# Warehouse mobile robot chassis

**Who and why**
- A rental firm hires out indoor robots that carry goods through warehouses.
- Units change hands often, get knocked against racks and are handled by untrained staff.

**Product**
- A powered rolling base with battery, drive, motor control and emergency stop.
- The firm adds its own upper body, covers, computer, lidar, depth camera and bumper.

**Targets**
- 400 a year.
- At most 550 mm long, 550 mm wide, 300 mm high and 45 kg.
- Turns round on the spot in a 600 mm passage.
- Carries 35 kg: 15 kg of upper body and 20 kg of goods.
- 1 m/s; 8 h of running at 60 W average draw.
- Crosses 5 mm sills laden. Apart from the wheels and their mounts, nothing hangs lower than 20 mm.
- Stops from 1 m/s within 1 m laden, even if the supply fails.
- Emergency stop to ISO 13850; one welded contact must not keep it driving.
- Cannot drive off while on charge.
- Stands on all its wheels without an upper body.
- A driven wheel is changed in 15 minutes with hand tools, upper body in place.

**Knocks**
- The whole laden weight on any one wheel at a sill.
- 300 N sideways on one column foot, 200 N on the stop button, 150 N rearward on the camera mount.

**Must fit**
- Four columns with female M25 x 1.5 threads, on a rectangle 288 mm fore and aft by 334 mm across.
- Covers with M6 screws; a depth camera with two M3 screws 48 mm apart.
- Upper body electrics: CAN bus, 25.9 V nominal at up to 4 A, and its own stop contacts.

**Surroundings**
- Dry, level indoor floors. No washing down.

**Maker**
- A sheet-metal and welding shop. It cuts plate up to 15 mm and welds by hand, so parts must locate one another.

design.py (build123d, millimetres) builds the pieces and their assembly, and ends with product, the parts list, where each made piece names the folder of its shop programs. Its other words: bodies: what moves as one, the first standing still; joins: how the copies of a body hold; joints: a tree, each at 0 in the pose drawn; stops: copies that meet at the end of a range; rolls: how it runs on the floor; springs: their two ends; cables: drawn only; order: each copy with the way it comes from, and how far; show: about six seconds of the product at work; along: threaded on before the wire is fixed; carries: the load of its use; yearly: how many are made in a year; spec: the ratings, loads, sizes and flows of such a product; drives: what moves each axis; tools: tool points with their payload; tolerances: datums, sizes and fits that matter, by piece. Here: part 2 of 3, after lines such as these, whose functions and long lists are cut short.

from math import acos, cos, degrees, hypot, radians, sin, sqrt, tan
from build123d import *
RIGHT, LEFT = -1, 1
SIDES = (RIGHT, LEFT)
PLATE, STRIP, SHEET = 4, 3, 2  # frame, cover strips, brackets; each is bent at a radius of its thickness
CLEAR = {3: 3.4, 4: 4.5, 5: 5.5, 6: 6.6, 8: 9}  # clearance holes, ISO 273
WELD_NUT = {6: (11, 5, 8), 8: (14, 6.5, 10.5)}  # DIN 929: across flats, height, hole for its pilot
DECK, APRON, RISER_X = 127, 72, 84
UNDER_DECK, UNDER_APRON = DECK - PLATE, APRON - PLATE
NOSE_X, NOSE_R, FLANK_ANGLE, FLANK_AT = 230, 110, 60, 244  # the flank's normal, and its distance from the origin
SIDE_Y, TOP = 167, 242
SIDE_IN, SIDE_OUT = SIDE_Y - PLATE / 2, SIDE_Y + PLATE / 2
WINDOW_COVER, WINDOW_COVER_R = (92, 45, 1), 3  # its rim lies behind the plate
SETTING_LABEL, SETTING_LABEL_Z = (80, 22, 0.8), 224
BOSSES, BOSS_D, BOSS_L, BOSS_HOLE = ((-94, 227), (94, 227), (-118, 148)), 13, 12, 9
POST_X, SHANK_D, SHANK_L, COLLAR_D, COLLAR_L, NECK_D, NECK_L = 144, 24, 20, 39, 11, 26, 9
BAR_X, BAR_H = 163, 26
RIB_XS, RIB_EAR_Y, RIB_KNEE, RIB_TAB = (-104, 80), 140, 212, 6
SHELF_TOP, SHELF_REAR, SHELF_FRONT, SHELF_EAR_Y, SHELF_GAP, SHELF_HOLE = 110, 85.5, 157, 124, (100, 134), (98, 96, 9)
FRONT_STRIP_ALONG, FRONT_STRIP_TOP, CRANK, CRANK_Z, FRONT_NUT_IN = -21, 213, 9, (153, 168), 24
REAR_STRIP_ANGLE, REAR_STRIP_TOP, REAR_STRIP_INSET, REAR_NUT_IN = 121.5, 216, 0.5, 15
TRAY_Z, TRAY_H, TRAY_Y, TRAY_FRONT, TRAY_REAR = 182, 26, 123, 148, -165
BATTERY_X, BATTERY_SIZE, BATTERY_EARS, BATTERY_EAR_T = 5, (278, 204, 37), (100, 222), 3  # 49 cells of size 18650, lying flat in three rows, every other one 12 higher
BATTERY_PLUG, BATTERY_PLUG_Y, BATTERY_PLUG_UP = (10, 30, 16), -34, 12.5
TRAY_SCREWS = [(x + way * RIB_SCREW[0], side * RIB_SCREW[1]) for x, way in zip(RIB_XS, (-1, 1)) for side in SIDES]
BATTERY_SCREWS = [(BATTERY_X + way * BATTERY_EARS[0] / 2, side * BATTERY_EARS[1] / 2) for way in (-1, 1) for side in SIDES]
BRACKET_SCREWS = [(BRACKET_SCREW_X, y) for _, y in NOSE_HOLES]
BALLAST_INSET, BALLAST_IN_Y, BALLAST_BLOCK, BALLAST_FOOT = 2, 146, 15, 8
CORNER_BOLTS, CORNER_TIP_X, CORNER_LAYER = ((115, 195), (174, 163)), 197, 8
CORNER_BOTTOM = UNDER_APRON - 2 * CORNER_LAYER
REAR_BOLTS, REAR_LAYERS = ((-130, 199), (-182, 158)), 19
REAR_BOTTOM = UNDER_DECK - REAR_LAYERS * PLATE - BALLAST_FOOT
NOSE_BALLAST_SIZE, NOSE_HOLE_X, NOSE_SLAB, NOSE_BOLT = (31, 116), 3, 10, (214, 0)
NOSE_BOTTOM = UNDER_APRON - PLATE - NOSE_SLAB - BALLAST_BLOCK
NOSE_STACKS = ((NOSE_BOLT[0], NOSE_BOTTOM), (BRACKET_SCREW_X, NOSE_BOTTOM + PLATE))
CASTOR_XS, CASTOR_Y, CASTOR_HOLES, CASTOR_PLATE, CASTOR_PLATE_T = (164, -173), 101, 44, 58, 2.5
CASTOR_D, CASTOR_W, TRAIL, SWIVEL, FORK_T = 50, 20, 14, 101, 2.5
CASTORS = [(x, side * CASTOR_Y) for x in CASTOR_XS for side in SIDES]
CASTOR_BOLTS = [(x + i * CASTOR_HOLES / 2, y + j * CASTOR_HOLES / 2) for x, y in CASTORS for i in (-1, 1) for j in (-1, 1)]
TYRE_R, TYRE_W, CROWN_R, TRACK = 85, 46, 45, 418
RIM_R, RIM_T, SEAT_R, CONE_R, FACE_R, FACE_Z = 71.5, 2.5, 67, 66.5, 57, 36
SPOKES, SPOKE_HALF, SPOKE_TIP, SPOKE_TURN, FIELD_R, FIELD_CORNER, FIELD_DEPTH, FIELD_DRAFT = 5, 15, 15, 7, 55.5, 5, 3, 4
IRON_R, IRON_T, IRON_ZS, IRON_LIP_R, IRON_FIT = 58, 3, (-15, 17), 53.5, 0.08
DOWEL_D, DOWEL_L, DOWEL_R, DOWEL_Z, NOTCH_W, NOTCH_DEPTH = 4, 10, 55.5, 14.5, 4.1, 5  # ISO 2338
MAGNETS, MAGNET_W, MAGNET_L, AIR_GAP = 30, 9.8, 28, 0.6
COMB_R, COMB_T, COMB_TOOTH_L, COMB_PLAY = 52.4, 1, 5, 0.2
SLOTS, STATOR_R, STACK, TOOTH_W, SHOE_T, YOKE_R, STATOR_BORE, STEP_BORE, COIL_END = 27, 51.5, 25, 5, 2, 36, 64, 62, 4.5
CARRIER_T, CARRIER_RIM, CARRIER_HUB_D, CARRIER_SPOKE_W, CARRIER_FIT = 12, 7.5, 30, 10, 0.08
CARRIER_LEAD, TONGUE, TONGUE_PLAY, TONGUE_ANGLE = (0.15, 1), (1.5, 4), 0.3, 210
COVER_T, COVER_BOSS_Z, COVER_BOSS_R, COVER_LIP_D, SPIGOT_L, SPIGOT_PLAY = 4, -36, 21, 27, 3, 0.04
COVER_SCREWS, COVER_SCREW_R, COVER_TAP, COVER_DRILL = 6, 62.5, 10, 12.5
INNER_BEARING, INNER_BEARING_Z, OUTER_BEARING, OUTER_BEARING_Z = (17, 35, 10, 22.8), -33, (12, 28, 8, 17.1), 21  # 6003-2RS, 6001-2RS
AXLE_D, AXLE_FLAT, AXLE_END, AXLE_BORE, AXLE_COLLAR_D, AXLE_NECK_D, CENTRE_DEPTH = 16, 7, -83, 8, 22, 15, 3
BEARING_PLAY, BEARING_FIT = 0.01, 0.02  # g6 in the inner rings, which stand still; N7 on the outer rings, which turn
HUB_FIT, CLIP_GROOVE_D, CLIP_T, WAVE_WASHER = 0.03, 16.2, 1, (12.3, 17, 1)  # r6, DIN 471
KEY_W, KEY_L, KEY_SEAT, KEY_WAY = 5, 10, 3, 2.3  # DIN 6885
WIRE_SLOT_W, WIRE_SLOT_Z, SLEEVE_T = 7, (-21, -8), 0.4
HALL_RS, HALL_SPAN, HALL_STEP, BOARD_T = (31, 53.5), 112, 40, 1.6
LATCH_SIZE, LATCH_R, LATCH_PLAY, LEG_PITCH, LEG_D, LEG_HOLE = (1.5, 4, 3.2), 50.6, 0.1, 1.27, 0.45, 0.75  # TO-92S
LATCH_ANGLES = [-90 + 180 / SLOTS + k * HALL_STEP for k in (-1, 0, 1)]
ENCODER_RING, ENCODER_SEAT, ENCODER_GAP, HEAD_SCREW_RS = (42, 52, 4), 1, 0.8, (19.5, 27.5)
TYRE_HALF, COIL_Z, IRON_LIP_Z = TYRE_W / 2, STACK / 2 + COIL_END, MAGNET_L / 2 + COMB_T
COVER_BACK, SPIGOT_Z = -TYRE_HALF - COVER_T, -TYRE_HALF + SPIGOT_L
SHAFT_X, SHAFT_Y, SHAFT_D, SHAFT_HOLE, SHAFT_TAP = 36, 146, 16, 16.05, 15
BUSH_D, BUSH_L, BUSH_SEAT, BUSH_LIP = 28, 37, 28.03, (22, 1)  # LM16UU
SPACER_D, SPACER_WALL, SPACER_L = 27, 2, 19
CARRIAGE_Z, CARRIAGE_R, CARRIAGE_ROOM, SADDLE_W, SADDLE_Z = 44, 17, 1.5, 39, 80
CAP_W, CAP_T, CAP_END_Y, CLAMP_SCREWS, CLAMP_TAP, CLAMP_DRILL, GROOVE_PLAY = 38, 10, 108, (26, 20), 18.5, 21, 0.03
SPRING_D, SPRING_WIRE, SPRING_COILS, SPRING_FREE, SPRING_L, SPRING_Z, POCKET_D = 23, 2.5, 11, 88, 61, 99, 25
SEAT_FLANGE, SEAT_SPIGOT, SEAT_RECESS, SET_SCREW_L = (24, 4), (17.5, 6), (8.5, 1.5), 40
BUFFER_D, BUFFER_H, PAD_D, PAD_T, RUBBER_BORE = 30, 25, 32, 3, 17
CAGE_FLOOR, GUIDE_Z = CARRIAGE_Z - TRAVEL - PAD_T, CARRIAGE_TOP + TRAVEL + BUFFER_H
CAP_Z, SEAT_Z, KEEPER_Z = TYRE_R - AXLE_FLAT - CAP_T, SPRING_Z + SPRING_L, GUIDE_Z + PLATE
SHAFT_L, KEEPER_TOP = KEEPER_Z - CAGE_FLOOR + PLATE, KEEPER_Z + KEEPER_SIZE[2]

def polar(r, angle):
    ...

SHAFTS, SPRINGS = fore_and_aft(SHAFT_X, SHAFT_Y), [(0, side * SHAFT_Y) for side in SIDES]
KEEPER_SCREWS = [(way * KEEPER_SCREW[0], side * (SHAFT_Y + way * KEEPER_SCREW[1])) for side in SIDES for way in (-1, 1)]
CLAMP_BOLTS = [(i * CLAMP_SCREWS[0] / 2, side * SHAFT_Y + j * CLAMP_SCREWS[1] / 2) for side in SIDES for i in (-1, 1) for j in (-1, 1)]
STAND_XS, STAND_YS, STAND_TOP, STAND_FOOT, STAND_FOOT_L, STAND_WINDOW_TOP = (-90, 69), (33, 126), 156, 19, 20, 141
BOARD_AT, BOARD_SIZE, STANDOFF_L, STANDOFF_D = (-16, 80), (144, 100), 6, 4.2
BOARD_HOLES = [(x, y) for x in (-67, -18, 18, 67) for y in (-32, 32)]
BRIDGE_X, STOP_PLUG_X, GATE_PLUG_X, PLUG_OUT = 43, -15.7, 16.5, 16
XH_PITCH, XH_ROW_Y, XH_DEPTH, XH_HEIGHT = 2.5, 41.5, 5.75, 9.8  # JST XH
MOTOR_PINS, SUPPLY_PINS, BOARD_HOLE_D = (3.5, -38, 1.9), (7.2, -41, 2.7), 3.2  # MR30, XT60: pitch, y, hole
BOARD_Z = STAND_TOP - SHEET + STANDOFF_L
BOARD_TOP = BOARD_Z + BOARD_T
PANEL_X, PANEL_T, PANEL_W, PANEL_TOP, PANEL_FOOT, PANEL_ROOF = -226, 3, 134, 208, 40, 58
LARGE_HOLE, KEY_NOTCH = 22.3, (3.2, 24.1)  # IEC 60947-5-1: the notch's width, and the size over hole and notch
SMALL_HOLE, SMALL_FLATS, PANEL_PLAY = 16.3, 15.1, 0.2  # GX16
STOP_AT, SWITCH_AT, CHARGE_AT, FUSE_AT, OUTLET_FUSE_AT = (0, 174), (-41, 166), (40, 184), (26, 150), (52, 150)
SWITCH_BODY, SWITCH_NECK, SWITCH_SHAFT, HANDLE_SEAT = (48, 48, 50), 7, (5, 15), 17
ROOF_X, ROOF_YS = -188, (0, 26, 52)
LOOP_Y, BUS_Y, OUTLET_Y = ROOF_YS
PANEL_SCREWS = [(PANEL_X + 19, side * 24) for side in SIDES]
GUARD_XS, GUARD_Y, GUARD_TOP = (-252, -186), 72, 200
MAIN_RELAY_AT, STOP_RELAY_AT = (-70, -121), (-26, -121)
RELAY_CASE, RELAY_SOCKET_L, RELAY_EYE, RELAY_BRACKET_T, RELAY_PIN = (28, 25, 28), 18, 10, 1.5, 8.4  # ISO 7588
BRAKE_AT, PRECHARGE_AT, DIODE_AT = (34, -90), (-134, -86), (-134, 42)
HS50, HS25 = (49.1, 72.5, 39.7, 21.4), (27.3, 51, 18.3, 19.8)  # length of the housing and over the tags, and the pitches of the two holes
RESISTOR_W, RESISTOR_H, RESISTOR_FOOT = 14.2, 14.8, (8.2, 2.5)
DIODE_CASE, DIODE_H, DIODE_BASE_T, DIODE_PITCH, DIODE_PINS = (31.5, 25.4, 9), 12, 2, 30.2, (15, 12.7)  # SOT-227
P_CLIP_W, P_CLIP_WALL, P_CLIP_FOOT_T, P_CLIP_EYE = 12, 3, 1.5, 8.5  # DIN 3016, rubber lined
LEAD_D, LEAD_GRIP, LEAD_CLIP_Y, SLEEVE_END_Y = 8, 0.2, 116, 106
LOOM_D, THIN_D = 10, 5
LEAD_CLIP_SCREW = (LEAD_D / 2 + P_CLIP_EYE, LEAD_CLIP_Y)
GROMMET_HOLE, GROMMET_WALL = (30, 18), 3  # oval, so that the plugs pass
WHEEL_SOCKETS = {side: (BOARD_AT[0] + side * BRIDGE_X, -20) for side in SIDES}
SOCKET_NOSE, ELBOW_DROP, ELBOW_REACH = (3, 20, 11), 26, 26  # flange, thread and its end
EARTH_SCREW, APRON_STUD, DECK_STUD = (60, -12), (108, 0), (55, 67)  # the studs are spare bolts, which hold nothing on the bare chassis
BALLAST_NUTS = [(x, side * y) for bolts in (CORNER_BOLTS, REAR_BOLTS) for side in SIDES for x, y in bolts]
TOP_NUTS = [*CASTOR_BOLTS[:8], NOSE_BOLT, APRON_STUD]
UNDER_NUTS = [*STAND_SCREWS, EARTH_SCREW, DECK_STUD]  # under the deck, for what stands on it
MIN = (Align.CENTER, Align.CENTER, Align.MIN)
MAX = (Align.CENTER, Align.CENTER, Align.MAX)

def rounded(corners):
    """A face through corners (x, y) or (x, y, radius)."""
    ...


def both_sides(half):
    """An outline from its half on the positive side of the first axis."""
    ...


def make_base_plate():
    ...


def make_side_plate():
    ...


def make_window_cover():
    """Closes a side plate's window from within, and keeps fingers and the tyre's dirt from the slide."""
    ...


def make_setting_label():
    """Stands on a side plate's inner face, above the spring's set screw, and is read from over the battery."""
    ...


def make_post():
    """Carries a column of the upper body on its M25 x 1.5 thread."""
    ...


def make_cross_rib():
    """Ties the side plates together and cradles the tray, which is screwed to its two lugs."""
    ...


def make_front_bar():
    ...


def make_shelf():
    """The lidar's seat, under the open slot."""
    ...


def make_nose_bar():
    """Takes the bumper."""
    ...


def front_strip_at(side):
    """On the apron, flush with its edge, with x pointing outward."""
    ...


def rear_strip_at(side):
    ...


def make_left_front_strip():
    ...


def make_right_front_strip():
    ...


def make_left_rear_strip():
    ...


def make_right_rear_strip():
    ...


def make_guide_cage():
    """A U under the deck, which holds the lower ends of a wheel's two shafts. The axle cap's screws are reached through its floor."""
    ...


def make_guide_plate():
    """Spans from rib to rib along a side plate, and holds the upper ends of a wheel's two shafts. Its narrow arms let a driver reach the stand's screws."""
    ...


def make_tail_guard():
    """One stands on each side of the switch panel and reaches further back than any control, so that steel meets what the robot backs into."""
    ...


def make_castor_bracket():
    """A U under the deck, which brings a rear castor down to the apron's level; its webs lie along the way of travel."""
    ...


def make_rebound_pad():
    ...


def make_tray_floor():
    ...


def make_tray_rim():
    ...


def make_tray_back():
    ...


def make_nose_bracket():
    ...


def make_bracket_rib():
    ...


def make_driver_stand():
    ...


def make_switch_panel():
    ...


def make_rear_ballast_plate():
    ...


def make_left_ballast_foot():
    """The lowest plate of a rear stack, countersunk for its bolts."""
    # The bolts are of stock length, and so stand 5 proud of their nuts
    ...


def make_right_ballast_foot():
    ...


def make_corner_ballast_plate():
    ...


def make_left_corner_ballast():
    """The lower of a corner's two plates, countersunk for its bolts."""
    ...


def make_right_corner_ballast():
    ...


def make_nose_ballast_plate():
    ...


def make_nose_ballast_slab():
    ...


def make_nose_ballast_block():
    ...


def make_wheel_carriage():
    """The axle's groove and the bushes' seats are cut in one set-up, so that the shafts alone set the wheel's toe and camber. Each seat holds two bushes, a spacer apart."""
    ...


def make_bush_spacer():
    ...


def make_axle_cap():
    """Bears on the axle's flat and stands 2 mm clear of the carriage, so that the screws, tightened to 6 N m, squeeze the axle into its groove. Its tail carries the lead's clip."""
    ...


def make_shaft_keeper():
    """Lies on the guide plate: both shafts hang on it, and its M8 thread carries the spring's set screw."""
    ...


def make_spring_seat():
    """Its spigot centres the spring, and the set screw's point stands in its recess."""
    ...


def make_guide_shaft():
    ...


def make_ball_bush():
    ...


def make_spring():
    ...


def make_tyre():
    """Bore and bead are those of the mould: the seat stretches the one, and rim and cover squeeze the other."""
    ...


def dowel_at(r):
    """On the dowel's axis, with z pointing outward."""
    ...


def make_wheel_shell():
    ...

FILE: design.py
def cover_profile():
    bore, spigot, lip = (INNER_BEARING[1] - BEARING_FIT) / 2, IRON_R - SPIGOT_PLAY / 2, COVER_LIP_D / 2
    seat_r, seat_z = ENCODER_RING[1] / 2 + 0.05, -TYRE_HALF - ENCODER_SEAT
    back = [(lip, COVER_BOSS_Z), (COVER_BOSS_R, COVER_BOSS_Z), (COVER_BOSS_R + 9, COVER_BACK), (RIM_R - 0.5, COVER_BACK), (RIM_R, COVER_BACK + 0.5)]
    front = [(RIM_R, -TYRE_HALF), (spigot, -TYRE_HALF), (spigot, SPIGOT_Z - 0.5), (spigot - 0.5, SPIGOT_Z), (IRON_R - 3, SPIGOT_Z), (IRON_R - 3, -TYRE_HALF)]
    return [*back, *front, (seat_r, -TYRE_HALF), (seat_r, seat_z), (bore + 0.5, seat_z), (bore, seat_z - 0.5), (bore, INNER_BEARING_Z), (lip, INNER_BEARING_Z)]


def make_wheel_cover():
    with BuildPart() as part:
        with BuildSketch(Plane.XZ):
            add(rounded(cover_profile()))
        revolve(axis=Axis.Z)
        with Locations(Pos(0, 0, COVER_BACK) * Rot(180, 0, 0)), PolarLocations(COVER_SCREW_R, COVER_SCREWS):
            CounterSinkHole(CLEAR[4] / 2, sunk_head(4) / 2, counter_sink_angle=90)
    return part.part


def iron_profile():
    (mouth, end), outside, bed = IRON_ZS, IRON_R + IRON_FIT / 2, IRON_R - IRON_T
    return [(outside - 0.5, mouth), (outside, mouth + 0.5), (outside, end - 0.5), (outside - 0.5, end), (IRON_LIP_R, end), (IRON_LIP_R, IRON_LIP_Z), (bed, IRON_LIP_Z), (bed, mouth + 0.3), (bed + 0.3, mouth)]


def make_back_iron():
    """Drops into the shell, warmed to 130 C, until its notch lies over the dowel, which carries the torque when a hot shell eases its grip. The lip stops comb and magnets."""
    with BuildPart() as part:
        with BuildSketch(Plane.XZ):
            add(rounded(iron_profile()))
        revolve(axis=Axis.Z)
        with Locations((IRON_R, 0, IRON_ZS[1])):
            Box(2 * DOWEL_L, NOTCH_W, NOTCH_DEPTH, align=MAX, mode=Mode.SUBTRACT)
    return part.part


def make_magnet_comb():
    """Its teeth space the magnets evenly while their glue cures, and stay in the rotor."""
    with BuildPart() as part:
        with BuildSketch(Plane.XY.offset(IRON_LIP_Z)):
            Circle(IRON_R - IRON_T - COMB_PLAY / 2)
            Circle(COMB_R, mode=Mode.SUBTRACT)
        extrude(amount=-COMB_T - COMB_TOOTH_L)
        with PolarLocations(COMB_R, MAGNETS):
            Box(MAGNET_W, MAGNET_W + COMB_PLAY, MAGNET_L, mode=Mode.SUBTRACT)
    return part.part


def axle_profile():
    (inner, _, inner_w, _), (outer, _, outer_w, _) = INNER_BEARING, OUTER_BEARING
    seat, hub, tip, end = (inner - BEARING_PLAY) / 2, (inner + HUB_FIT) / 2, (outer - BEARING_PLAY) / 2, OUTER_BEARING_Z + outer_w
    collar, groove, neck, half, shoulder = INNER_BEARING_Z + inner_w, INNER_BEARING_Z - CLIP_T - 0.1, AXLE_NECK_D / 2, CARRIER_T / 2, OUTER_BEARING_Z - WAVE_WASHER[2]
    stub = (AXLE_D - GROOVE_PLAY) / 2
    return [(0, AXLE_END), (stub - 0.5, AXLE_END), (stub, AXLE_END + 0.5), (stub, COVER_BOSS_Z - 0.5), (seat, COVER_BOSS_Z), (seat, groove),
            (CLIP_GROOVE_D / 2, groove), (CLIP_GROOVE_D / 2, INNER_BEARING_Z), (seat, INNER_BEARING_Z), (seat, collar), (AXLE_COLLAR_D / 2, collar), (AXLE_COLLAR_D / 2, -half),
            (hub, -half), (hub, half + 0.5), (neck, half + 2.5), (neck, shoulder), (tip, shoulder), (tip, end - 0.5), (tip - 0.5, end),
            (CENTRE_DEPTH * tan(radians(30)), end), (0, end - CENTRE_DEPTH)]


FLAT_END = SHAFT_Y + CARRIAGE_R - TRACK / 2  # the flat's shoulder stops against the cap


def make_axle():
    with BuildPart() as part:
        with BuildSketch(Plane.XZ):
            add(rounded(axle_profile()))
        revolve(axis=Axis.Z)
        with Locations((0, 0, AXLE_END)):
            Cylinder(AXLE_BORE / 2, WIRE_SLOT_Z[1] - AXLE_END, align=MIN, mode=Mode.SUBTRACT)
        with Locations((0, -AXLE_FLAT, AXLE_END)):
            Box(AXLE_D, AXLE_D, FLAT_END - AXLE_END, align=(Align.CENTER, Align.MAX, Align.MIN), mode=Mode.SUBTRACT)
        with BuildSketch(Plane.XZ):
            with Locations((0, sum(WIRE_SLOT_Z) / 2)):
                SlotOverall(WIRE_SLOT_Z[1] - WIRE_SLOT_Z[0], WIRE_SLOT_W, rotation=90)
        extrude(amount=AXLE_COLLAR_D, mode=Mode.SUBTRACT)
        with BuildSketch(Plane.XZ.offset(INNER_BEARING[0] / 2 - KEY_SEAT)):
            SlotOverall(KEY_L, KEY_W, rotation=90)
        extrude(amount=KEY_W, mode=Mode.SUBTRACT)
    return part.part


def carrier_plate(stock=0):
    """The carrier before its rim is ground; stock widens the notch for the stator's tongue."""
    with BuildPart() as part:
        with BuildSketch() as windows:
            Circle(STATOR_BORE / 2 - CARRIER_RIM)
            Circle(CARRIER_HUB_D / 2, mode=Mode.SUBTRACT)
            with PolarLocations(STATOR_BORE / 4, 3, start_angle=90):
                Rectangle(STATOR_BORE / 2, CARRIER_SPOKE_W, mode=Mode.SUBTRACT)
            fillet(windows.vertices(), 3)
        with BuildSketch():
            Circle((STATOR_BORE + CARRIER_FIT) / 2)
            Circle(INNER_BEARING[0] / 2, mode=Mode.SUBTRACT)
            Rectangle(KEY_W, INNER_BEARING[0] / 2 + KEY_WAY, align=(Align.CENTER, Align.MAX), mode=Mode.SUBTRACT)
            with Locations(*[(0, r) for r in HEAD_SCREW_RS]):
                Circle(CLEAR[3] / 2, mode=Mode.SUBTRACT)
            with PolarLocations(STATOR_BORE / 2, 1, start_angle=TONGUE_ANGLE):
                Rectangle(2 * (TONGUE[0] + TONGUE_PLAY + stock), TONGUE[1] + TONGUE_PLAY + 2 * stock, mode=Mode.SUBTRACT)
        extrude(amount=CARRIER_T / 2, both=True)
        extrude(windows.sketch, amount=CARRIER_T / 2, both=True, mode=Mode.SUBTRACT)
    return part.part


def carrier_rim():
    r, half = (STATOR_BORE + CARRIER_FIT) / 2, CARRIER_T / 2
    return [(r, -half), (r, half - CARRIER_LEAD[1]), (r - CARRIER_LEAD[0], half)]


def make_stator_carrier():
    with BuildPart() as part:
        add(carrier_plate())
        with BuildSketch(Plane.XZ):
            add(rounded([*carrier_rim()[1:], (STATOR_R, CARRIER_T / 2)]))
        revolve(axis=Axis.Z, mode=Mode.SUBTRACT)
    return part.part


def latch_at(angle):
    return Rot(0, 0, angle) * Pos(LATCH_R, 0)


def make_hall_board():
    """Joins the legs of the three latches, and lies on the coil ends. The stator's notches place the latches, and they place the board."""
    with BuildPart() as part:
        with BuildSketch() as plan:
            Circle(HALL_RS[1])
            Circle(HALL_RS[0], mode=Mode.SUBTRACT)
            add(rounded([(0, 0), polar(2 * HALL_RS[1], -90 - HALL_SPAN / 2), polar(2 * HALL_RS[1], -90 + HALL_SPAN / 2)]), mode=Mode.INTERSECT)
            fillet(plan.vertices(), 2)
            with Locations(*[latch_at(angle) for angle in LATCH_ANGLES]), GridLocations(0, LEG_PITCH, 1, 3):
                Circle(LEG_HOLE / 2, mode=Mode.SUBTRACT)
        extrude(amount=BOARD_T)
    return part.part


def make_driver_board():
    with BuildPart() as part:
        with BuildSketch():
            RectangleRounded(*BOARD_SIZE, 3)
            with Locations(*BOARD_HOLES):
                Circle(BOARD_HOLE_D / 2, mode=Mode.SUBTRACT)
            for xs, count, (pitch, y, hole) in (((-BRIDGE_X, BRIDGE_X), 3, MOTOR_PINS), ((0,), 2, SUPPLY_PINS)):
                with Locations(*[(x, y) for x in xs]), GridLocations(pitch, 0, count, 1):
                    Circle(hole / 2, mode=Mode.SUBTRACT)
        extrude(amount=BOARD_T)
    return part.part


# ---------------------------------------------------------------- bought parts of the motor


def make_stator_core():
    """The outer laminations have a smaller bore, a shoulder that stops on the carrier. Three slot mouths, 120 electrical degrees apart, are notched for the Hall latches."""
    with BuildPart() as part:
        with BuildSketch():
            Circle(STATOR_R)
            Circle(STATOR_R - SHOE_T, mode=Mode.SUBTRACT)
            with PolarLocations(STATOR_R - 1, SLOTS, start_angle=-90 + 180 / SLOTS):
                Rectangle(4, 2, mode=Mode.SUBTRACT)
            with PolarLocations((YOKE_R + STATOR_R - SHOE_T) / 2, SLOTS, start_angle=-90):
                Rectangle(STATOR_R - YOKE_R, TOOTH_W)
            Circle(YOKE_R)
            Circle(STATOR_BORE / 2, mode=Mode.SUBTRACT)
            with PolarLocations(STATOR_BORE / 2, 1, start_angle=TONGUE_ANGLE):
                Rectangle(2 * TONGUE[0], TONGUE[1])
            with Locations(*[latch_at(angle) * Pos(-LATCH_SIZE[0] / 2 - 0.02, 0) for angle in LATCH_ANGLES]):
                Rectangle(SHOE_T, LATCH_SIZE[1] + LATCH_PLAY, align=(Align.MIN, Align.CENTER), mode=Mode.SUBTRACT)
        extrude(amount=STACK / 2, both=True)
        with BuildSketch(Plane.XY.offset(CARRIER_T / 2)):
            Circle(YOKE_R - 1)
            Circle(STEP_BORE / 2, mode=Mode.SUBTRACT)
        extrude(amount=(STACK - CARRIER_T) / 2)
    return part.part


def make_hall_latch():
    with BuildPart() as part:
        with Locations((0, 0, -STACK / 2)):
            Box(*LATCH_SIZE, align=MIN)
            with GridLocations(0, LEG_PITCH, 1, 3):
                Cylinder(LEG_D / 2, COIL_END + BOARD_T + 0.6, align=MAX)
    return part.part


def make_stator_winding():
    """A coil on each tooth, and the ring of wires that joins them in star."""
    root, tip, slope = YOKE_R + 0.5, STATOR_R - SHOE_T - 0.6, tan(radians(180 / SLOTS - 0.4))
    with BuildPart() as coil:
        with BuildSketch():
            add(rounded(([(root, -root * slope), (tip, -tip * slope), (tip, tip * slope), (root, root * slope)])))
        extrude(amount=COIL_Z, both=True)
        fillet([e for e in coil.edges() if abs(e.center().X - (root + tip) / 2) < 0.1], 2.5)
        Box(2 * STATOR_R, TOOTH_W, STACK, mode=Mode.SUBTRACT)
    with BuildPart() as part:
        with PolarLocations(0, SLOTS, start_angle=-90):
            add(coil.part)
        with Locations((0, 0, STACK / 2 + 0.5)):
            add(ring(2 * root - 5, 2 * root + 2, 2))
    return part.part


def make_magnet():
    """Flat toward the stator, ground to the back iron behind."""
    with BuildPart() as part:
        with BuildSketch():
            Circle(IRON_R - IRON_T - 0.02)
            with Locations((STATOR_R + AIR_GAP, 0)):
                Rectangle(IRON_R, MAGNET_W, align=(Align.MIN, Align.CENTER), mode=Mode.INTERSECT)
        extrude(amount=MAGNET_L / 2, both=True)
    return part.part


def make_encoder_head():
    with BuildPart() as part:
        with Locations((0, sum(HEAD_SCREW_RS) / 2, -CARRIER_T / 2)):
            Box(CARRIER_SPOKE_W, 14, -SPIGOT_Z - ENCODER_GAP - CARRIER_T / 2, align=MAX)
        with Locations(*[(0, r, -CARRIER_T / 2) for r in HEAD_SCREW_RS]):
            Hole(3 / 2, 10)
    return part.part


def make_key():
    with BuildPart() as part:
        with BuildSketch(Plane.XZ.offset(INNER_BEARING[0] / 2 - KEY_SEAT)):
            SlotOverall(KEY_L, KEY_W, rotation=90)
        extrude(amount=KEY_W)
    return part.part


def make_wire_sleeve():
    """Shrunk and glued on the motor's four leads: it lines the axle's slot and bore, passes the clip, and sheathes them on to the plug."""
    middle, length, end = sum(WIRE_SLOT_Z) / 2, WIRE_SLOT_Z[1] - WIRE_SLOT_Z[0], SLEEVE_END_Y - TRACK / 2
    with BuildPart() as part:
        for wall, mode in ((0, Mode.ADD), (SLEEVE_T, Mode.SUBTRACT)):
            with Locations((0, 0, end)):
                Cylinder(LEAD_D / 2 - wall, WIRE_SLOT_Z[1] - wall - end, align=MIN, mode=mode)
            with BuildSketch(Plane.XZ):
                with Locations((0, middle - 0.1)):
                    SlotOverall(length - 0.2 - 2 * wall, WIRE_SLOT_W - 2 * wall, rotation=90)
            extrude(amount=AXLE_COLLAR_D / 2 + 0.5, mode=mode)
    return part.part


def make_circlip():
    with BuildPart() as part:
        with BuildSketch():
            with Locations((0, -0.4)):
                Circle(CLIP_GROOVE_D / 2 + 2)
            with Locations((-2.6, 10), (2.6, 10)):
                Circle(2)
                Circle(0.85, mode=Mode.SUBTRACT)
            Circle(CLIP_GROOVE_D / 2, mode=Mode.SUBTRACT)
            Rectangle(1.6, CLIP_GROOVE_D, align=(Align.CENTER, Align.MIN), mode=Mode.SUBTRACT)
        extrude(amount=CLIP_T)
    return part.part


def bearing_rings(bore, outside, width, shoulder):
    return ring(bore, shoulder, width), ring(shoulder + 0.5, outside, width, 0.3)


# ---------------------------------------------------------------- castor: its origin is on the floor under the swivel, and it trails toward +x

CROWN_Z = UNDER_APRON - 13


def make_castor_plate():
    with BuildPart() as part:
        with BuildSketch(Plane.XY.offset(UNDER_APRON)):
            RectangleRounded(CASTOR_PLATE, CASTOR_PLATE, 6)
            with GridLocations(CASTOR_HOLES, CASTOR_HOLES, 2, 2):
                Circle(CLEAR[6] / 2, mode=Mode.SUBTRACT)
        extrude(amount=-CASTOR_PLATE_T)
        with BuildSketch(Plane.XZ):  # the upper race, the king pin and the lower race
            add(rounded([(0, UNDER_APRON), (21, UNDER_APRON), (21, CROWN_Z + 9), (19, CROWN_Z + 6.1), (5, CROWN_Z + 6.1), (5, CROWN_Z - 0.1), (10, CROWN_Z - 0.1), (9, CROWN_Z - 2.5), (0, CROWN_Z - 2.5)]))
        revolve(axis=Axis.Z)
    return part.part


def make_castor_fork():
    inside, axle_z = CASTOR_W / 2 + 1.5, CASTOR_D / 2
    with BuildPart() as part:
        with BuildSketch(Plane.XY.offset(CROWN_Z)):
            with Locations((TRAIL, 0)):
                SlotOverall(CASTOR_D + 14 + 2 * FORK_T, 2 * inside + 2 * FORK_T)
                SlotOverall(CASTOR_D + 14, 2 * inside, mode=Mode.SUBTRACT)
        extrude(amount=-CROWN_Z)
        with BuildSketch(Plane.XZ):
            add(rounded([(-22, CROWN_Z), (-22, CROWN_Z - 8), (1, CROWN_Z - 11, 10), (TRAIL - 7, axle_z - 8, 6), (TRAIL + 9, axle_z - 8, 6), (TRAIL, CROWN_Z)]))
        extrude(amount=CASTOR_W, both=True, mode=Mode.INTERSECT)
        with BuildSketch(Plane.XZ):
            add(rounded([(5.05, CROWN_Z), (21, CROWN_Z), (21, CROWN_Z + 6, 3), (5.05, CROWN_Z + 6)]))
        revolve(axis=Axis.Z)
        with BuildSketch(Plane.XY.offset(axle_z).shift_origin((TRAIL, 0, axle_z))):  # the riveted axle
            half = [(0, inside + 5.5), (5.5, inside + 5.5, 2.5), (5.5, inside + FORK_T), (3, inside + FORK_T)]
            add(rounded([*half, *[(c[0], -c[1], *c[2:]) for c in reversed(half)]]))
        revolve(axis=Axis((TRAIL, 0, axle_z), (0, 1, 0)))
    return part.part


def make_castor_hub():
    half, r = CASTOR_W / 2, CASTOR_D / 2 - 6
    side = [(3.05, half + 1.3), (6, half + 1.3), (6, half), (11, half), (12, half - 1.5), (r - 4, half - 1.5), (r - 3, half), (r, half), (r, 3), (r + 2, 3)]
    with BuildPart() as part:
        with BuildSketch(Plane.XZ):
            add(rounded([*side, *[(x, -z) for x, z in reversed(side)]]))
        revolve(axis=Axis.Z)
    return part.part


def make_castor_tyre():
    half, r = CASTOR_W / 2, CASTOR_D / 2
    with BuildPart() as part:
        with BuildSketch(Plane.XZ):
            add(rounded([(r - 6, -half), (r, -half, 5.9), (r, half, 5.9), (r - 6, half), (r - 6, 3), (r - 4, 3), (r - 4, -3), (r - 6, -3)]))
        revolve(axis=Axis.Z)
    return part.part


# ---------------------------------------------------------------- standard parts

CLINCH = (6.4, 8.7, 2, 0.9)  # M5: shank, body, body's height, shank's length


def sunk_head(d):
    return 2.24 * d  # ISO 10642


def ring(bore, outside, height, edge=0):
    with BuildPart() as part:
        Cylinder(outside / 2, height, align=MIN)
        if edge:
            chamfer(part.edges().filter_by(GeomType.CIRCLE), edge)
        Hole(bore / 2)
    return part.part


def turned(profile, socket=0, socket_at=0, socket_depth=0):
    """A round part from its profile, with a hexagon socket."""
    with BuildPart() as part:
        with BuildSketch(Plane.XZ):
            add(rounded(profile))
        revolve(axis=Axis.Z)
        if socket:
            with BuildSketch(Plane.XY.offset(socket_at)):
                RegularPolygon(socket / 2, 6, major_radius=False)
            extrude(amount=-socket_depth, mode=Mode.SUBTRACT)
    return part.part


def shank(d, length):
    return [(0, -length), (0.4 * d, -length), (d / 2, -length + 0.1 * d)]


def cap_screw(d, length):
    head, socket = {3: (5.5, 2.5), 4: (7, 3), 5: (8.5, 4), 6: (10, 5)}[d]
    return turned([*shank(d, length), (d / 2, 0), (head / 2, 0), (head / 2, 0.9 * d), (head / 2 - 0.1 * d, d), (0, d)], socket, d, 0.55 * d)


def button_screw(d, length):
    return turned([*shank(d, length), (d / 2, 0), (0.95 * d, 0), (0.95 * d, 0.1 * d), (0.7 * d, 0.42 * d, d / 2), (0.38 * d, 0.55 * d), (0, 0.55 * d)], 0.6 * d, 0.55 * d, 0.4 * d)


def sunk_screw(d, length):
    return turned([*shank(d, length), (d / 2, (d - sunk_head(d)) / 2), (sunk_head(d) / 2, 0), (0, 0)], 0.625 * d, 0, 0.4 * d)


def set_screw(d, length):
    return turned([*shank(d, length), (d / 2, 0), (0, 0)], d / 2, 0, 0.6 * d)


def hexagon(across, height, *rounds, bore=0):
    """A chamfered hexagon that stands on z = 0, with round bodies given by their profiles."""
    with BuildPart() as part:
        with BuildSketch():
            RegularPolygon(across / 2, 6, major_radius=False)
        extrude(amount=height)
        with BuildSketch(Plane.XZ):
            add(rounded([(across / 2, height), (across, height), (across, height - 0.3 * across)]))
        revolve(axis=Axis.Z, mode=Mode.SUBTRACT)
        for profile in rounds:
            with BuildSketch(Plane.XZ):
                add(rounded(profile))
            revolve(axis=Axis.Z)
        if bore:
            Cylinder(bore / 2, 4 * height, mode=Mode.SUBTRACT)
    return part.part


def hex_bolt(length):
    return hexagon(10, 4, [*shank(6, length), (3, 0), (0, 0)])


def weld_nut(d):
    across, height, pilot = WELD_NUT[d]
    return hexagon(across, height, [(0, -0.8), (pilot / 2 - 0.1, -0.8), (pilot / 2 - 0.1, 0), (0, 0)], bore=d)


def make_grommet(t):
    """For a plate of thickness t, whose top is at z = 0."""
    with BuildPart() as part:
        for z, lip, height, taper in ((0, 2.2, 2, 30), (0, 0, -t, 0), (-t, 1.2, -2, 40)):
            with BuildSketch(Plane.XY.offset(z)):
                SlotOverall(*[size + 2 * lip for size in GROMMET_HOLE])
            extrude(amount=height, taper=taper)
        with BuildSketch():
            SlotOverall(*[size - 2 * GROMMET_WALL for size in GROMMET_HOLE])
        extrude(amount=t + 2, both=True, mode=Mode.SUBTRACT)
    return part.part


def make_ring_lug():
    with BuildPart() as part:
        with BuildSketch():
            Circle(6)
            Rectangle(12, 5, align=(Align.MAX, Align.CENTER))
            Circle(6.4 / 2, mode=Mode.SUBTRACT)
        extrude(amount=1)
        with Locations((-14, 0, 2)):
            Cylinder(2, 8, rotation=(0, 90, 0))
    return part.part


def make_battery():
    with BuildPart() as part:
        Box(*BATTERY_SIZE, align=MIN)
        fillet(part.edges().filter_by(Axis.Z), 8)
        fillet(part.edges().group_by(Axis.Z)[-1], 3)
        with BuildSketch():
            with GridLocations(BATTERY_EARS[0], 0, 2, 1):
                SlotCenterToCenter(BATTERY_EARS[1], 16, rotation=90)
            with GridLocations(*BATTERY_EARS, 2, 2):
                Circle(CLEAR[5] / 2, mode=Mode.SUBTRACT)
        extrude(amount=BATTERY_EAR_T)
    return part.part


def make_battery_plug():
    """On the pack's rear face, at x = 0; its leads leave toward +y."""
    with BuildPart() as part:
        Box(*BATTERY_PLUG, align=(Align.MAX, Align.CENTER, Align.CENTER))
        chamfer(part.edges().filter_by(Axis.Y).group_by(Axis.X)[0], 2)
    return part.part


def make_plug(width, height, inside, out=PLUG_OUT):
    """A board socket with its keyed plug in it; the origin is on the board's edge, and the lead leaves toward -y."""
    with BuildPart() as part:
        with BuildSketch(Plane.XZ.offset(-inside)):
            add(rounded([(-width / 2, 0), (width / 2, 0), (width / 2, height - 2), (width / 2 - 2, height), (-width / 2, height)]))
        extrude(amount=inside + out)
        with Locations((0, -out / 2, height)):
            Box(width, 1, 1, mode=Mode.SUBTRACT)
    return part.part


def make_upright_plug(poles):
    """An upright board socket with its keyed plug in it; the origin is amid its row of pins."""
    with BuildPart() as part:
        with Locations((0, 0.5)):
            Box((poles + 1) * XH_PITCH, XH_DEPTH, XH_HEIGHT, align=MIN)
        chamfer(part.edges().group_by(Axis.Z)[-1], 0.8)
    return part.part


def panel_key():
    """Stands in the notch of a keyed hole."""
    with BuildPart() as part:
        Box(KEY_NOTCH[1] - LARGE_HOLE / 2 - PANEL_PLAY, KEY_NOTCH[0] - PANEL_PLAY, PANEL_T - 0.5, align=(Align.MIN, Align.CENTER, Align.MAX))
    return part.part


def panel_part(d, length, front):
    """A part for a hole in the panel: its face is at z = 0 and its threaded body below, which a key or two flats keep from turning."""
    with BuildPart() as part:
        add(turned([(0, -length), (d / 2 - 1, -length), (d / 2 - 1, -14), (d / 2, -13), (d / 2, 0), *front]))
        if d > SMALL_HOLE:
            add(panel_key())
        else:
            with GridLocations(0, SMALL_FLATS - PANEL_PLAY + d, 1, 2):
                Box(d, d, length, align=MAX, mode=Mode.SUBTRACT)
    return part.part


PANEL_DEPTH, FUSE_DEPTH = 32, 42


def make_stop_button():
    return panel_part(22, PANEL_DEPTH, [(14.5, 0), (14.5, 6), (9, 7), (9, 13), (16, 14), (16, 21, 4), (0, 22)])


def make_main_switch():
    """Its neck comes through the panel from behind, and takes nut and handle outside; the screw terminals are at its back."""
    side, reach = SWITCH_SHAFT
    with BuildPart() as part:
        with Locations((0, 0, -PANEL_T)):
            Box(*SWITCH_BODY, align=MAX)
            chamfer(part.edges().filter_by(Axis.Z), 4)
            Cylinder(22 / 2, PANEL_T + SWITCH_NECK, align=MIN)
        with Locations((0, 0, -0.5)):
            add(panel_key())
        Box(side, side, reach, align=MIN)
        with Locations((0, 0, reach)):
            Hole(3 / 2, reach - SWITCH_NECK)
    return part.part


def make_switch_handle():
    side, reach = SWITCH_SHAFT
    with BuildPart() as part:
        add(turned([(0, SWITCH_NECK + 1), (15, SWITCH_NECK + 1), (15, SWITCH_NECK + 4, 1), (0, SWITCH_NECK + 4)]))
        with BuildSketch(Plane.XY.offset(SWITCH_NECK + 4)):
            SlotOverall(28, 10)
        extrude(amount=9, taper=5)
        Box(side, side, reach, align=MIN, mode=Mode.SUBTRACT)
        with Locations((0, 0, HANDLE_SEAT + 3)):
            CounterBoreHole(CLEAR[3] / 2, 6 / 2, 3)
    return part.part


def make_fuse_holder():
    return panel_part(16, FUSE_DEPTH, [(9.5, 0), (9.5, 3), (7.5, 3), (7, 13, 1), (0, 13)])


def make_panel_socket():
    return panel_part(16, PANEL_DEPTH / 2, [(9.5, 0), (9.5, 2), (8, 2), (8, 7), (6.3, 7), (6.3, 1), (0, 1)])


def make_bridging_cap():
    """Screws on a socket, covers it, and joins the poles of the stop loops in it."""
    return turned([(8, 2), (9.5, 2), (9.5, 10, 1.5), (0, 10), (0, 7), (8, 7)])


def make_wheel_socket():
    flange, d, end = SOCKET_NOSE
    return panel_part(22, PANEL_DEPTH / 2, [(14, 0), (14, flange), (d / 2, flange), (d / 2, end), (0, end)])


def make_wheel_plug():
    """An elbow plug with a screw collar; its lead leaves toward +y."""
    flange, d, end = SOCKET_NOSE
    with BuildPart() as part:
        add(turned([(d / 2, flange), (12.5, flange), (12.5, end + 4, 1), (9, end + 4), (9, ELBOW_DROP + 9, 5), (0, ELBOW_DROP + 9), (0, end), (d / 2, end)]))
        with BuildSketch(Plane.XZ):
            with Locations((0, ELBOW_DROP)):
                Circle(7)
        extrude(amount=-ELBOW_REACH, taper=3)
    return part.part


def make_relay():
    """It lies on its bracket, whose eye is the origin; the leads leave its socket toward +y."""
    width, length, height = RELAY_CASE
    with BuildPart() as part:
        for start, size in ((0, length), (length, RELAY_SOCKET_L)):
            with BuildSketch(Plane.XZ.offset(-RELAY_EYE - start)):
                RectangleRounded(width, height, 5 if start else 2, align=(Align.CENTER, Align.MIN))
            extrude(amount=-size)
        with BuildSketch():
            add(rounded(both_sides([(7, RELAY_EYE), (7, -6, 4)])))
            Circle(5.3 / 2, mode=Mode.SUBTRACT)
        extrude(amount=RELAY_BRACKET_T)
    return part.part


def make_resistor(length, overall, along, across):
    """A ribbed housing with a solder tag at each end, and two feet that stand diagonally."""
    foot, thickness = RESISTOR_FOOT
    with BuildPart() as part:
        with BuildSketch(Plane.YZ):
            add(rounded(both_sides([(RESISTOR_W / 2, 0), (RESISTOR_W / 2, RESISTOR_H, 2)])))
            with Locations((0, RESISTOR_H)), GridLocations(3, 0, 3, 1):
                Rectangle(1.2, 3, mode=Mode.SUBTRACT)
        extrude(amount=length / 2, both=True)
        with Locations((0, 0, RESISTOR_H / 2)):
            Cylinder(1.2, overall, rotation=(0, 90, 0))
        with BuildSketch():
            with Locations(*[(way * along / 2, way * (across - foot) / 2) for way in (-1, 1)]):
                RectangleRounded(foot, 2 * foot, 1.5)
            with Locations(*[(way * along / 2, way * across / 2) for way in (-1, 1)]):
                Circle(3.2 / 2, mode=Mode.SUBTRACT)
        extrude(amount=thickness)
    return part.part


def make_charge_diode():
    with BuildPart() as part:
        Box(*DIODE_CASE, align=MIN)
        with GridLocations(DIODE_PITCH, 0, 2, 1):
            Cylinder(4, DIODE_H, align=MIN, mode=Mode.SUBTRACT)
        with BuildSketch():
            SlotCenterToCenter(DIODE_PITCH, 8.2)
            with GridLocations(DIODE_PITCH, 0, 2, 1):
                Circle(4.2 / 2, mode=Mode.SUBTRACT)
        extrude(amount=DIODE_BASE_T)
        with GridLocations(*DIODE_PINS, 2, 2):
            Cylinder(3.5, DIODE_H, align=MIN)
    return part.part

def make_p_clip(d, grip=0):
    """For a bundle of diameter d, which runs along y above the origin; its eye lies toward +x."""
    r, eye = d / 2 + P_CLIP_WALL, d / 2 + P_CLIP_EYE
    with BuildPart() as part:
        with BuildSketch(Plane.XZ):
            Rectangle(eye + P_CLIP_W / 2, P_CLIP_FOOT_T, align=(Align.MIN, Align.MIN))
            with Locations((0, r)):
                Circle(r)
                Circle((d - grip) / 2, mode=Mode.SUBTRACT)
        extrude(amount=P_CLIP_W / 2, both=True)
        fillet(part.edges().filter_by(Axis.Z).group_by(Axis.X)[-1], 5)
        with Locations((eye, 0, P_CLIP_FOOT_T)):
            Hole(5.3 / 2)
    return part.part


# ---------------------------------------------------------------- places


def wheel_at(side, z=0):
    """The axle's frame: z outward, y up."""
    return Pos(0, side * TRACK / 2, TYRE_R) * Rot(0, 0, 90 + side * 90) * Rot(90, 0, 0) * Pos(0, 0, z)


def rotor_at(side, z=0):
    return wheel_at(side, z) * Rot(0, 0, SPOKE_TURN)


def castor_wheel_at(x, y):
    return Pos(x, y) * Rot(0, 0, SWIVEL) * Pos(TRAIL, 0, CASTOR_D / 2) * Rot(90, 0, 0)


def outward(side, x, y, z):
    """At y from the middle on that side, with z pointing outward."""
    return Pos(x, side * y, z) * Rot(-side * 90, 0, 0)


def on_base(x, y):
    return Pos(x, y, APRON if x > RISER_X else DECK)


def on_side(side, z=0):
    """The suspension's pieces are drawn for the left, and turned round for the right."""
    return Pos(0, 0, z) * Rot(0, 0, 90 - side * 90)


def turned_over(side, z):
    """A flat piece is drawn for the left about its middle plane, which lies at z, and is turned over for the right."""
    return Pos(0, 0, z) * Rot(90 - side * 90, 0, 0)


def on_panel(at):
    return Pos(PANEL_X, *at) * Rot(0, -90, 0)


def on_roof(y):
    return Pos(ROOF_X, y, PANEL_TOP)


def under_deck(side):
    return Pos(*WHEEL_SOCKETS[side], UNDER_DECK) * Rot(0, 0, 90 + side * 90) * Rot(180, 0, 0)


def on_board(x, y=-BOARD_SIZE[1] / 2):
    return Pos(BOARD_AT[0] + x, BOARD_AT[1] + y, BOARD_TOP)


DOWN = Rot(180, 0, 0)
WASHER_T = 1.6
BATTERY_BACK, BATTERY_PLUG_Z = BATTERY_X - BATTERY_SIZE[0] / 2, TRAY_Z + SHEET + BATTERY_PLUG_UP
SMALL_PARTS = [*[on_panel(at) for at in (FUSE_AT, OUTLET_FUSE_AT, CHARGE_AT)], *[on_roof(y) for y in ROOF_YS]]
BOARD_SCREWS = [(BOARD_AT[0] + x, BOARD_AT[1] + y) for x, y in BOARD_HOLES]

if __name__ == "__main__":
    side_plate, post, rib, cage, castor_bracket, pad = make_side_plate(), make_post(), make_cross_rib(), make_guide_cage(), make_castor_bracket(), make_rebound_pad()
    guide_plate, guard, window_cover, setting_label = make_guide_plate(), make_tail_guard(), make_window_cover(), make_setting_label()
    rear_plate, corner_plate, nose_slab, nose_block = make_rear_ballast_plate(), make_corner_ballast_plate(), make_nose_ballast_slab(), make_nose_ballast_block()
    carriage, axle_cap, keeper, shaft, bush, spring = make_wheel_carriage(), make_axle_cap(), make_shaft_keeper(), make_guide_shaft(), make_ball_bush(), make_spring()
    tyre, shell, cover, iron, axle, carrier = make_tyre(), make_wheel_shell(), make_wheel_cover(), make_back_iron(), make_axle(), make_stator_carrier()
    core, winding, magnet, hall_board, encoder_head = make_stator_core(), make_stator_winding(), make_magnet(), make_hall_board(), make_encoder_head()
    key, circlip, wave_washer, comb, latch = make_key(), make_circlip(), ring(*WAVE_WASHER), make_magnet_comb(), make_hall_latch()
    dowel = turned([(0, 0), (DOWEL_D / 2 - 0.4, 0), (DOWEL_D / 2, 0.4), (DOWEL_D / 2, DOWEL_L - 0.4), (DOWEL_D / 2 - 0.4, DOWEL_L), (0, DOWEL_L)])
    encoder_ring = ring(*ENCODER_RING)
    (race_6003, ring_6003), (race_6001, ring_6001) = bearing_rings(*INNER_BEARING), bearing_rings(*OUTER_BEARING)
    castor_plate, castor_fork, castor_hub, castor_tyre = make_castor_plate(), make_castor_fork(), make_castor_hub(), make_castor_tyre()
    spacer, seat, buffer = make_bush_spacer(), make_spring_seat(), ring(RUBBER_BORE, BUFFER_D, BUFFER_H, 1)
    preload_screw, lock_nut = set_screw(8, SET_SCREW_L), hexagon(13, 4, bore=8)
    boss = turned([(3, 2), (BOSS_HOLE / 2 - 0.1, 2), (BOSS_HOLE / 2 - 0.1, 0), (BOSS_D / 2, 0), (BOSS_D / 2, -BOSS_L, 1), (3, -BOSS_L)])
    weld_nut_6, weld_nut_8 = weld_nut(6), weld_nut(8)
    clinch_nut = turned([(2.5, -CLINCH[3]), (CLINCH[0] / 2, -CLINCH[3]), (CLINCH[0] / 2, 0), (CLINCH[1] / 2, 0), (CLINCH[1] / 2, CLINCH[2]), (2.5, CLINCH[2])])
    large_nut, panel_nut, washer = hexagon(26, 4, bore=22), hexagon(19, 3, bore=16), ring(6.4, 12, WASHER_T)
    short_bolt, corner_bolt, stack_bolt = hex_bolt(16), sunk_screw(8, 45), sunk_screw(8, 100)
    deck_screw, keeper_screw, long_screw = cap_screw(6, 16), cap_screw(6, 20), cap_screw(6, 30)
    small_screw, diode_screw, clip_screw = cap_screw(3, 8), cap_screw(4, 8), cap_screw(5, 10)
    cover_screw, head_screw, board_screw, battery_screw = sunk_screw(4, 12), cap_screw(3, 20), cap_screw(3, 6), button_screw(5, 10)
    panel_socket, fuse_holder, sleeve, wheel_socket, wheel_plug = make_panel_socket(), make_fuse_holder(), make_wire_sleeve(), make_wheel_socket(), make_wheel_plug()
    standoff = ring(3, STANDOFF_D, STANDOFF_L)
    motor_plug, sensor_plug, bridging_cap, relay = make_plug(15.5, 6, 13.5), make_upright_plug(8), make_bridging_cap(), make_relay()
    lead_clip, loom_clip, thin_clip = make_p_clip(LEAD_D, LEAD_GRIP), make_p_clip(LOOM_D), make_p_clip(THIN_D)
    assembly = Compound(children=[
        Location() * make_base_plate(),  # Base plate-1
        *[on_base(x, y) * weld_nut_6 for x, y in TOP_NUTS],  # Base nut
        *[on_base(x, y) * weld_nut_8 for x, y in BALLAST_NUTS],  # Ballast nut
        *[Pos(x, y, UNDER_DECK) * DOWN * weld_nut_6 for x, y in UNDER_NUTS],  # Deck nut
        *[Pos(0, s * SIDE_Y) * side_plate for s in SIDES],  # Side plate
        *[Pos(x, s * SIDE_Y, TOP) * post for x in (POST_X, -POST_X) for s in SIDES],  # Post
        *[Pos(x, 0) * Rot(0, 0, turn) * rib for x, turn in zip(RIB_XS, (180, 0))],  # Cross rib
        *[Pos(x, y, TRAY_Z - PLATE) * DOWN * weld_nut_6 for x, y in TRAY_SCREWS],  # Lug nut
        Pos(BAR_X, 0) * make_front_bar(),  # Front bar-1
        Pos(0, 0, SHELF_TOP - PLATE) * make_shelf(),  # Shelf-1
        Pos(NOSE_X - PLATE, 0, APRON) * make_nose_bar(),  # Nose bar-1
        front_strip_at(RIGHT) * make_right_front_strip(),  # Right front strip-1
        front_strip_at(LEFT) * make_left_front_strip(),  # Left front strip-1
        rear_strip_at(RIGHT) * make_right_rear_strip(),  # Right rear strip-1
        rear_strip_at(LEFT) * make_left_rear_strip(),  # Left rear strip-1
        *[front_strip_at(s) * Pos(-FRONT_NUT_IN, 0, FRONT_STRIP_TOP - STRIP) * DOWN * weld_nut_6 for s in SIDES],  # Weld nut
        *[rear_strip_at(s) * Pos(-REAR_NUT_IN, 0, REAR_STRIP_TOP - STRIP) * DOWN * weld_nut_6 for s in SIDES],  # Weld nut
        *[outward(s, x, SIDE_IN, z) * boss for s in SIDES for x, z in BOSSES],  # Weld boss
        *[on_side(s) * cage for s in SIDES],  # Guide cage
        *[turned_over(s, GUIDE_Z + PLATE / 2) * guide_plate for s in SIDES],  # Guide plate
        *[Pos(0, s * GUARD_Y) * guard for s in SIDES],  # Tail guard
        *[outward(s, 0, SIDE_IN - WINDOW_COVER[2], (DECK + GUIDE_Z) / 2) * window_cover for s in SIDES],  # Window cover
        *[outward(s, 0, SIDE_IN - SETTING_LABEL[2], SETTING_LABEL_Z) * setting_label for s in SIDES],  # Setting label
        *[Pos(x, y) * castor_bracket for x, y in CASTORS[2:]],  # Castor bracket
        *[Pos(x, y, APRON) * weld_nut_6 for x, y in CASTOR_BOLTS[8:]],  # Castor nut
        Location() * make_tray_floor(),  # Tray floor-1
        Location() * make_tray_rim(),  # Tray rim-1
        Location() * make_tray_back(),  # Tray back-1
        *[Pos(x, y, TRAY_Z) * DOWN * clinch_nut for x, y in BATTERY_SCREWS],  # Clinch nut
        *[Pos(x, y, TRAY_Z + SHEET + WASHER_T) * deck_screw for x, y in TRAY_SCREWS],  # Tray screw
        Location() * make_nose_bracket(),  # Nose bracket-1
        Location() * make_bracket_rib(),  # Bracket rib-1
        *[Pos(x, y, APRON + SHEET + WASHER_T) * long_screw for x, y in BRACKET_SCREWS],  # Bracket screw
        *[turned_over(s, UNDER_DECK - (k + 0.5) * PLATE) * rear_plate for s in SIDES for k in range(REAR_LAYERS)],  # Rear ballast plate
        Pos(0, 0, REAR_BOTTOM + BALLAST_FOOT / 2) * make_right_ballast_foot(),  # Right ballast foot-1
        Pos(0, 0, REAR_BOTTOM + BALLAST_FOOT / 2) * make_left_ballast_foot(),  # Left ballast foot-1
        *[Pos(x, s * y, REAR_BOTTOM) * DOWN * stack_bolt for s in SIDES for x, y in REAR_BOLTS],  # Stack bolt
        *[turned_over(s, UNDER_APRON - CORNER_LAYER / 2) * corner_plate for s in SIDES],  # Corner ballast plate
        Pos(0, 0, CORNER_BOTTOM + CORNER_LAYER / 2) * make_right_corner_ballast(),  # Right corner ballast-1
        Pos(0, 0, CORNER_BOTTOM + CORNER_LAYER / 2) * make_left_corner_ballast(),  # Left corner ballast-1
        *[Pos(x, s * y, CORNER_BOTTOM) * DOWN * corner_bolt for s in SIDES for x, y in CORNER_BOLTS],  # Corner bolt
        Pos(*NOSE_BOLT, UNDER_APRON - PLATE) * make_nose_ballast_plate(),  # Nose ballast plate-1
        *[Pos(x, 0, z + BALLAST_BLOCK) * nose_slab for x, z in NOSE_STACKS],  # Nose ballast slab
        *[Pos(x, 0, z) * nose_block for x, z in NOSE_STACKS],  # Nose ballast block
        Pos(*NOSE_BOLT, NOSE_BOTTOM) * DOWN * sunk_screw(6, 45),  # Nose bolt-1
        *[Pos(x, y) * castor_plate for x, y in CASTORS],  # Castor plate
        *[Pos(x, y) * Rot(0, 0, SWIVEL) * castor_fork for x, y in CASTORS],  # Castor fork
        *[castor_wheel_at(x, y) * castor_hub for x, y in CASTORS],  # Castor hub
        *[castor_wheel_at(x, y) * castor_tyre for x, y in CASTORS],  # Castor tyre
        *[Pos(x, y, UNDER_APRON - CASTOR_PLATE_T) * DOWN * short_bolt for x, y in CASTOR_BOLTS],  # Castor bolt
        Pos(*APRON_STUD, UNDER_APRON) * DOWN * short_bolt,  # Apron stud-1
        Pos(*DECK_STUD, UNDER_DECK - WELD_NUT[6][1]) * DOWN * hex_bolt(20),  # Deck stud-1
        *[on_side(s) * carriage for s in SIDES],  # Wheel carriage
        *[Pos(x, y, CARRIAGE_Z + k * (BUSH_L + SPACER_L)) * bush for x, y in SHAFTS for k in (1, 0)],  # Ball bush
        *[Pos(x, y, CARRIAGE_Z + BUSH_L) * spacer for x, y in SHAFTS],  # Bush spacer
        *[Pos(x, y, KEEPER_Z) * shaft for x, y in SHAFTS],  # Guide shaft
        *[turned_over(s, (KEEPER_Z + KEEPER_TOP) / 2) * keeper for s in SIDES],  # Shaft keeper
        *[Pos(x, y, KEEPER_TOP + WASHER_T) * keeper_screw for x, y in SHAFTS],  # Shaft screw
        *[Pos(x, y, KEEPER_TOP + WASHER_T) * deck_screw for x, y in KEEPER_SCREWS],  # Keeper screw
        *[on_side(s, CAP_Z) * axle_cap for s in SIDES],  # Axle cap
        *[Pos(x, y, CAP_Z - WASHER_T) * DOWN * long_screw for x, y in CLAMP_BOLTS],  # Clamp screw
        *[on_side(s, CAP_Z + CAP_T) * Pos(0, LEAD_CLIP_Y) * lead_clip for s in SIDES],  # Lead clip
        *[on_side(s, CAP_Z + CAP_T + P_CLIP_FOOT_T) * Pos(*LEAD_CLIP_SCREW) * clip_screw for s in SIDES],  # Lead clip screw
        *[Pos(x, y, SPRING_Z) * spring for x, y in SPRINGS],  # Spring
        *[Pos(x, y, SEAT_Z) * seat for x, y in SPRINGS],  # Spring seat
        *[Pos(x, y, SEAT_Z + SEAT_FLANGE[1] - SEAT_RECESS[1] + SET_SCREW_L) * preload_screw for x, y in SPRINGS],  # Preload screw
        *[Pos(x, y, KEEPER_TOP) * lock_nut for x, y in SPRINGS],  # Lock nut
        *[Pos(x, y, GUIDE_Z - BUFFER_H) * buffer for x, y in SHAFTS],  # Bump buffer
        *[Pos(x, y, CAGE_FLOOR) * pad for x, y in SHAFTS],  # Rebound pad
        *[wheel_at(s) * axle for s in SIDES],  # Axle
        *[wheel_at(s) * key for s in SIDES],  # Key
        *[wheel_at(s) * sleeve for s in SIDES],  # Wire sleeve
        *[wheel_at(s) * carrier for s in SIDES],  # Stator carrier
        *[wheel_at(s) * core for s in SIDES],  # Stator core
        *[wheel_at(s) * winding for s in SIDES],  # Stator winding
        *[wheel_at(s, -COIL_Z - BOARD_T) * hall_board for s in SIDES],  # Hall board
        *[wheel_at(s) * latch_at(angle) * latch for s in SIDES for angle in LATCH_ANGLES],  # Hall latch
        *[wheel_at(s) * encoder_head for s in SIDES],  # Encoder head
        *[wheel_at(s, CARRIER_T / 2) * Pos(0, r) * head_screw for s in SIDES for r in HEAD_SCREW_RS],  # Encoder screw
        *[wheel_at(s, INNER_BEARING_Z) * race_6003 for s in SIDES],  # Cover bearing inner ring
        *[wheel_at(s, INNER_BEARING_Z) * ring_6003 for s in SIDES],  # Cover bearing outer ring
        *[wheel_at(s, OUTER_BEARING_Z) * race_6001 for s in SIDES],  # Shell bearing inner ring
        *[wheel_at(s, OUTER_BEARING_Z) * ring_6001 for s in SIDES],  # Shell bearing outer ring
        *[wheel_at(s, INNER_BEARING_Z - CLIP_T) * circlip for s in SIDES],  # Circlip
        *[wheel_at(s, OUTER_BEARING_Z - WAVE_WASHER[2]) * wave_washer for s in SIDES],  # Wave washer
        *[rotor_at(s) * shell for s in SIDES],  # Wheel shell
        *[rotor_at(s) * iron for s in SIDES],  # Back iron
        *[rotor_at(s) * dowel_at(DOWEL_R) * dowel for s in SIDES],  # Rotor dowel
        *[rotor_at(s) * comb for s in SIDES],  # Magnet comb
        *[rotor_at(s) * Rot(0, 0, k * 360 / MAGNETS) * magnet for s in SIDES for k in range(MAGNETS)],  # Magnet
        *[rotor_at(s) * tyre for s in SIDES],  # Tyre
        *[rotor_at(s) * cover for s in SIDES],  # Wheel cover
        *[rotor_at(s, -TYRE_HALF - ENCODER_SEAT) * encoder_ring for s in SIDES],  # Encoder ring
        *[rotor_at(s, COVER_BACK) * Pos(*polar(COVER_SCREW_R, k * 360 / COVER_SCREWS)) * DOWN * cover_screw for s in SIDES for k in range(COVER_SCREWS)],  # Cover screw
        Location() * make_driver_stand(),  # Driver stand-1
        *[Pos(x, y, STAND_TOP - SHEET) * standoff for x, y in BOARD_SCREWS],  # Standoff
        Pos(*BOARD_AT, BOARD_Z) * make_driver_board(),  # Driver board-1
        *[Pos(x, y, BOARD_TOP) * board_screw for x, y in BOARD_SCREWS],  # Board screw
        *[on_board(s * BRIDGE_X) * motor_plug for s in SIDES],  # Motor plug
        *[on_board(s * BRIDGE_X, XH_ROW_Y) * sensor_plug for s in SIDES],  # Sensor plug
        on_board(0, XH_ROW_Y) * make_upright_plug(3),  # Bus plug-1
        on_board(0) * make_plug(16, 8.5, 11.5),  # Supply plug-1
        on_board(STOP_PLUG_X) * make_plug(12.5, 6, 11, 6),  # Stop plug-1
        on_board(GATE_PLUG_X) * make_plug(10, 6, 11, 6),  # Gate plug-1
        Location() * make_switch_panel(),  # Switch panel-1
        *[Pos(x, y, DECK + PANEL_T) * weld_nut_6 for x, y in PANEL_SCREWS],  # Foot nut
        *[Pos(x, y, UNDER_DECK - WASHER_T) * DOWN * deck_screw for x, y in PANEL_SCREWS],  # Panel screw
        on_panel(STOP_AT) * make_stop_button(),  # Emergency stop button-1
        on_panel(SWITCH_AT) * make_main_switch(),  # Main switch-1
        on_panel(SWITCH_AT) * make_switch_handle(),  # Main switch handle-1
        on_panel(SWITCH_AT) * Pos(0, 0, HANDLE_SEAT) * small_screw,  # Handle screw-1
        on_panel(FUSE_AT) * fuse_holder,  # Fuse holder-1
        on_panel(OUTLET_FUSE_AT) * fuse_holder,  # Outlet fuse holder-1
        on_panel(CHARGE_AT) * panel_socket,  # Charge socket-1
        on_panel(CHARGE_AT) * bridging_cap,  # Charge cap-1
        on_roof(LOOP_Y) * panel_socket,  # Stop loop socket-1
        on_roof(LOOP_Y) * bridging_cap,  # Bridging cap-1
        on_roof(BUS_Y) * panel_socket,  # Bus socket-1
        on_roof(OUTLET_Y) * panel_socket,  # Power outlet socket-1
        on_panel(STOP_AT) * Pos(0, 0, -PANEL_T) * DOWN * large_nut,  # Switch nut-1
        on_panel(SWITCH_AT) * large_nut,  # Switch nut-2
        *[place * Pos(0, 0, -PANEL_T) * DOWN * panel_nut for place in SMALL_PARTS],  # Panel nut
        Pos(*MAIN_RELAY_AT, DECK) * relay,  # Main relay-1
        Pos(*STOP_RELAY_AT, DECK) * relay,  # Stop relay-1
        *[Pos(*at, DECK + RELAY_BRACKET_T) * clip_screw for at in (MAIN_RELAY_AT, STOP_RELAY_AT)],  # Relay screw
        Pos(*BRAKE_AT, DECK) * make_resistor(*HS50),  # Braking resistor-1
        Pos(*PRECHARGE_AT, DECK) * make_resistor(*HS25),  # Precharge resistor-1
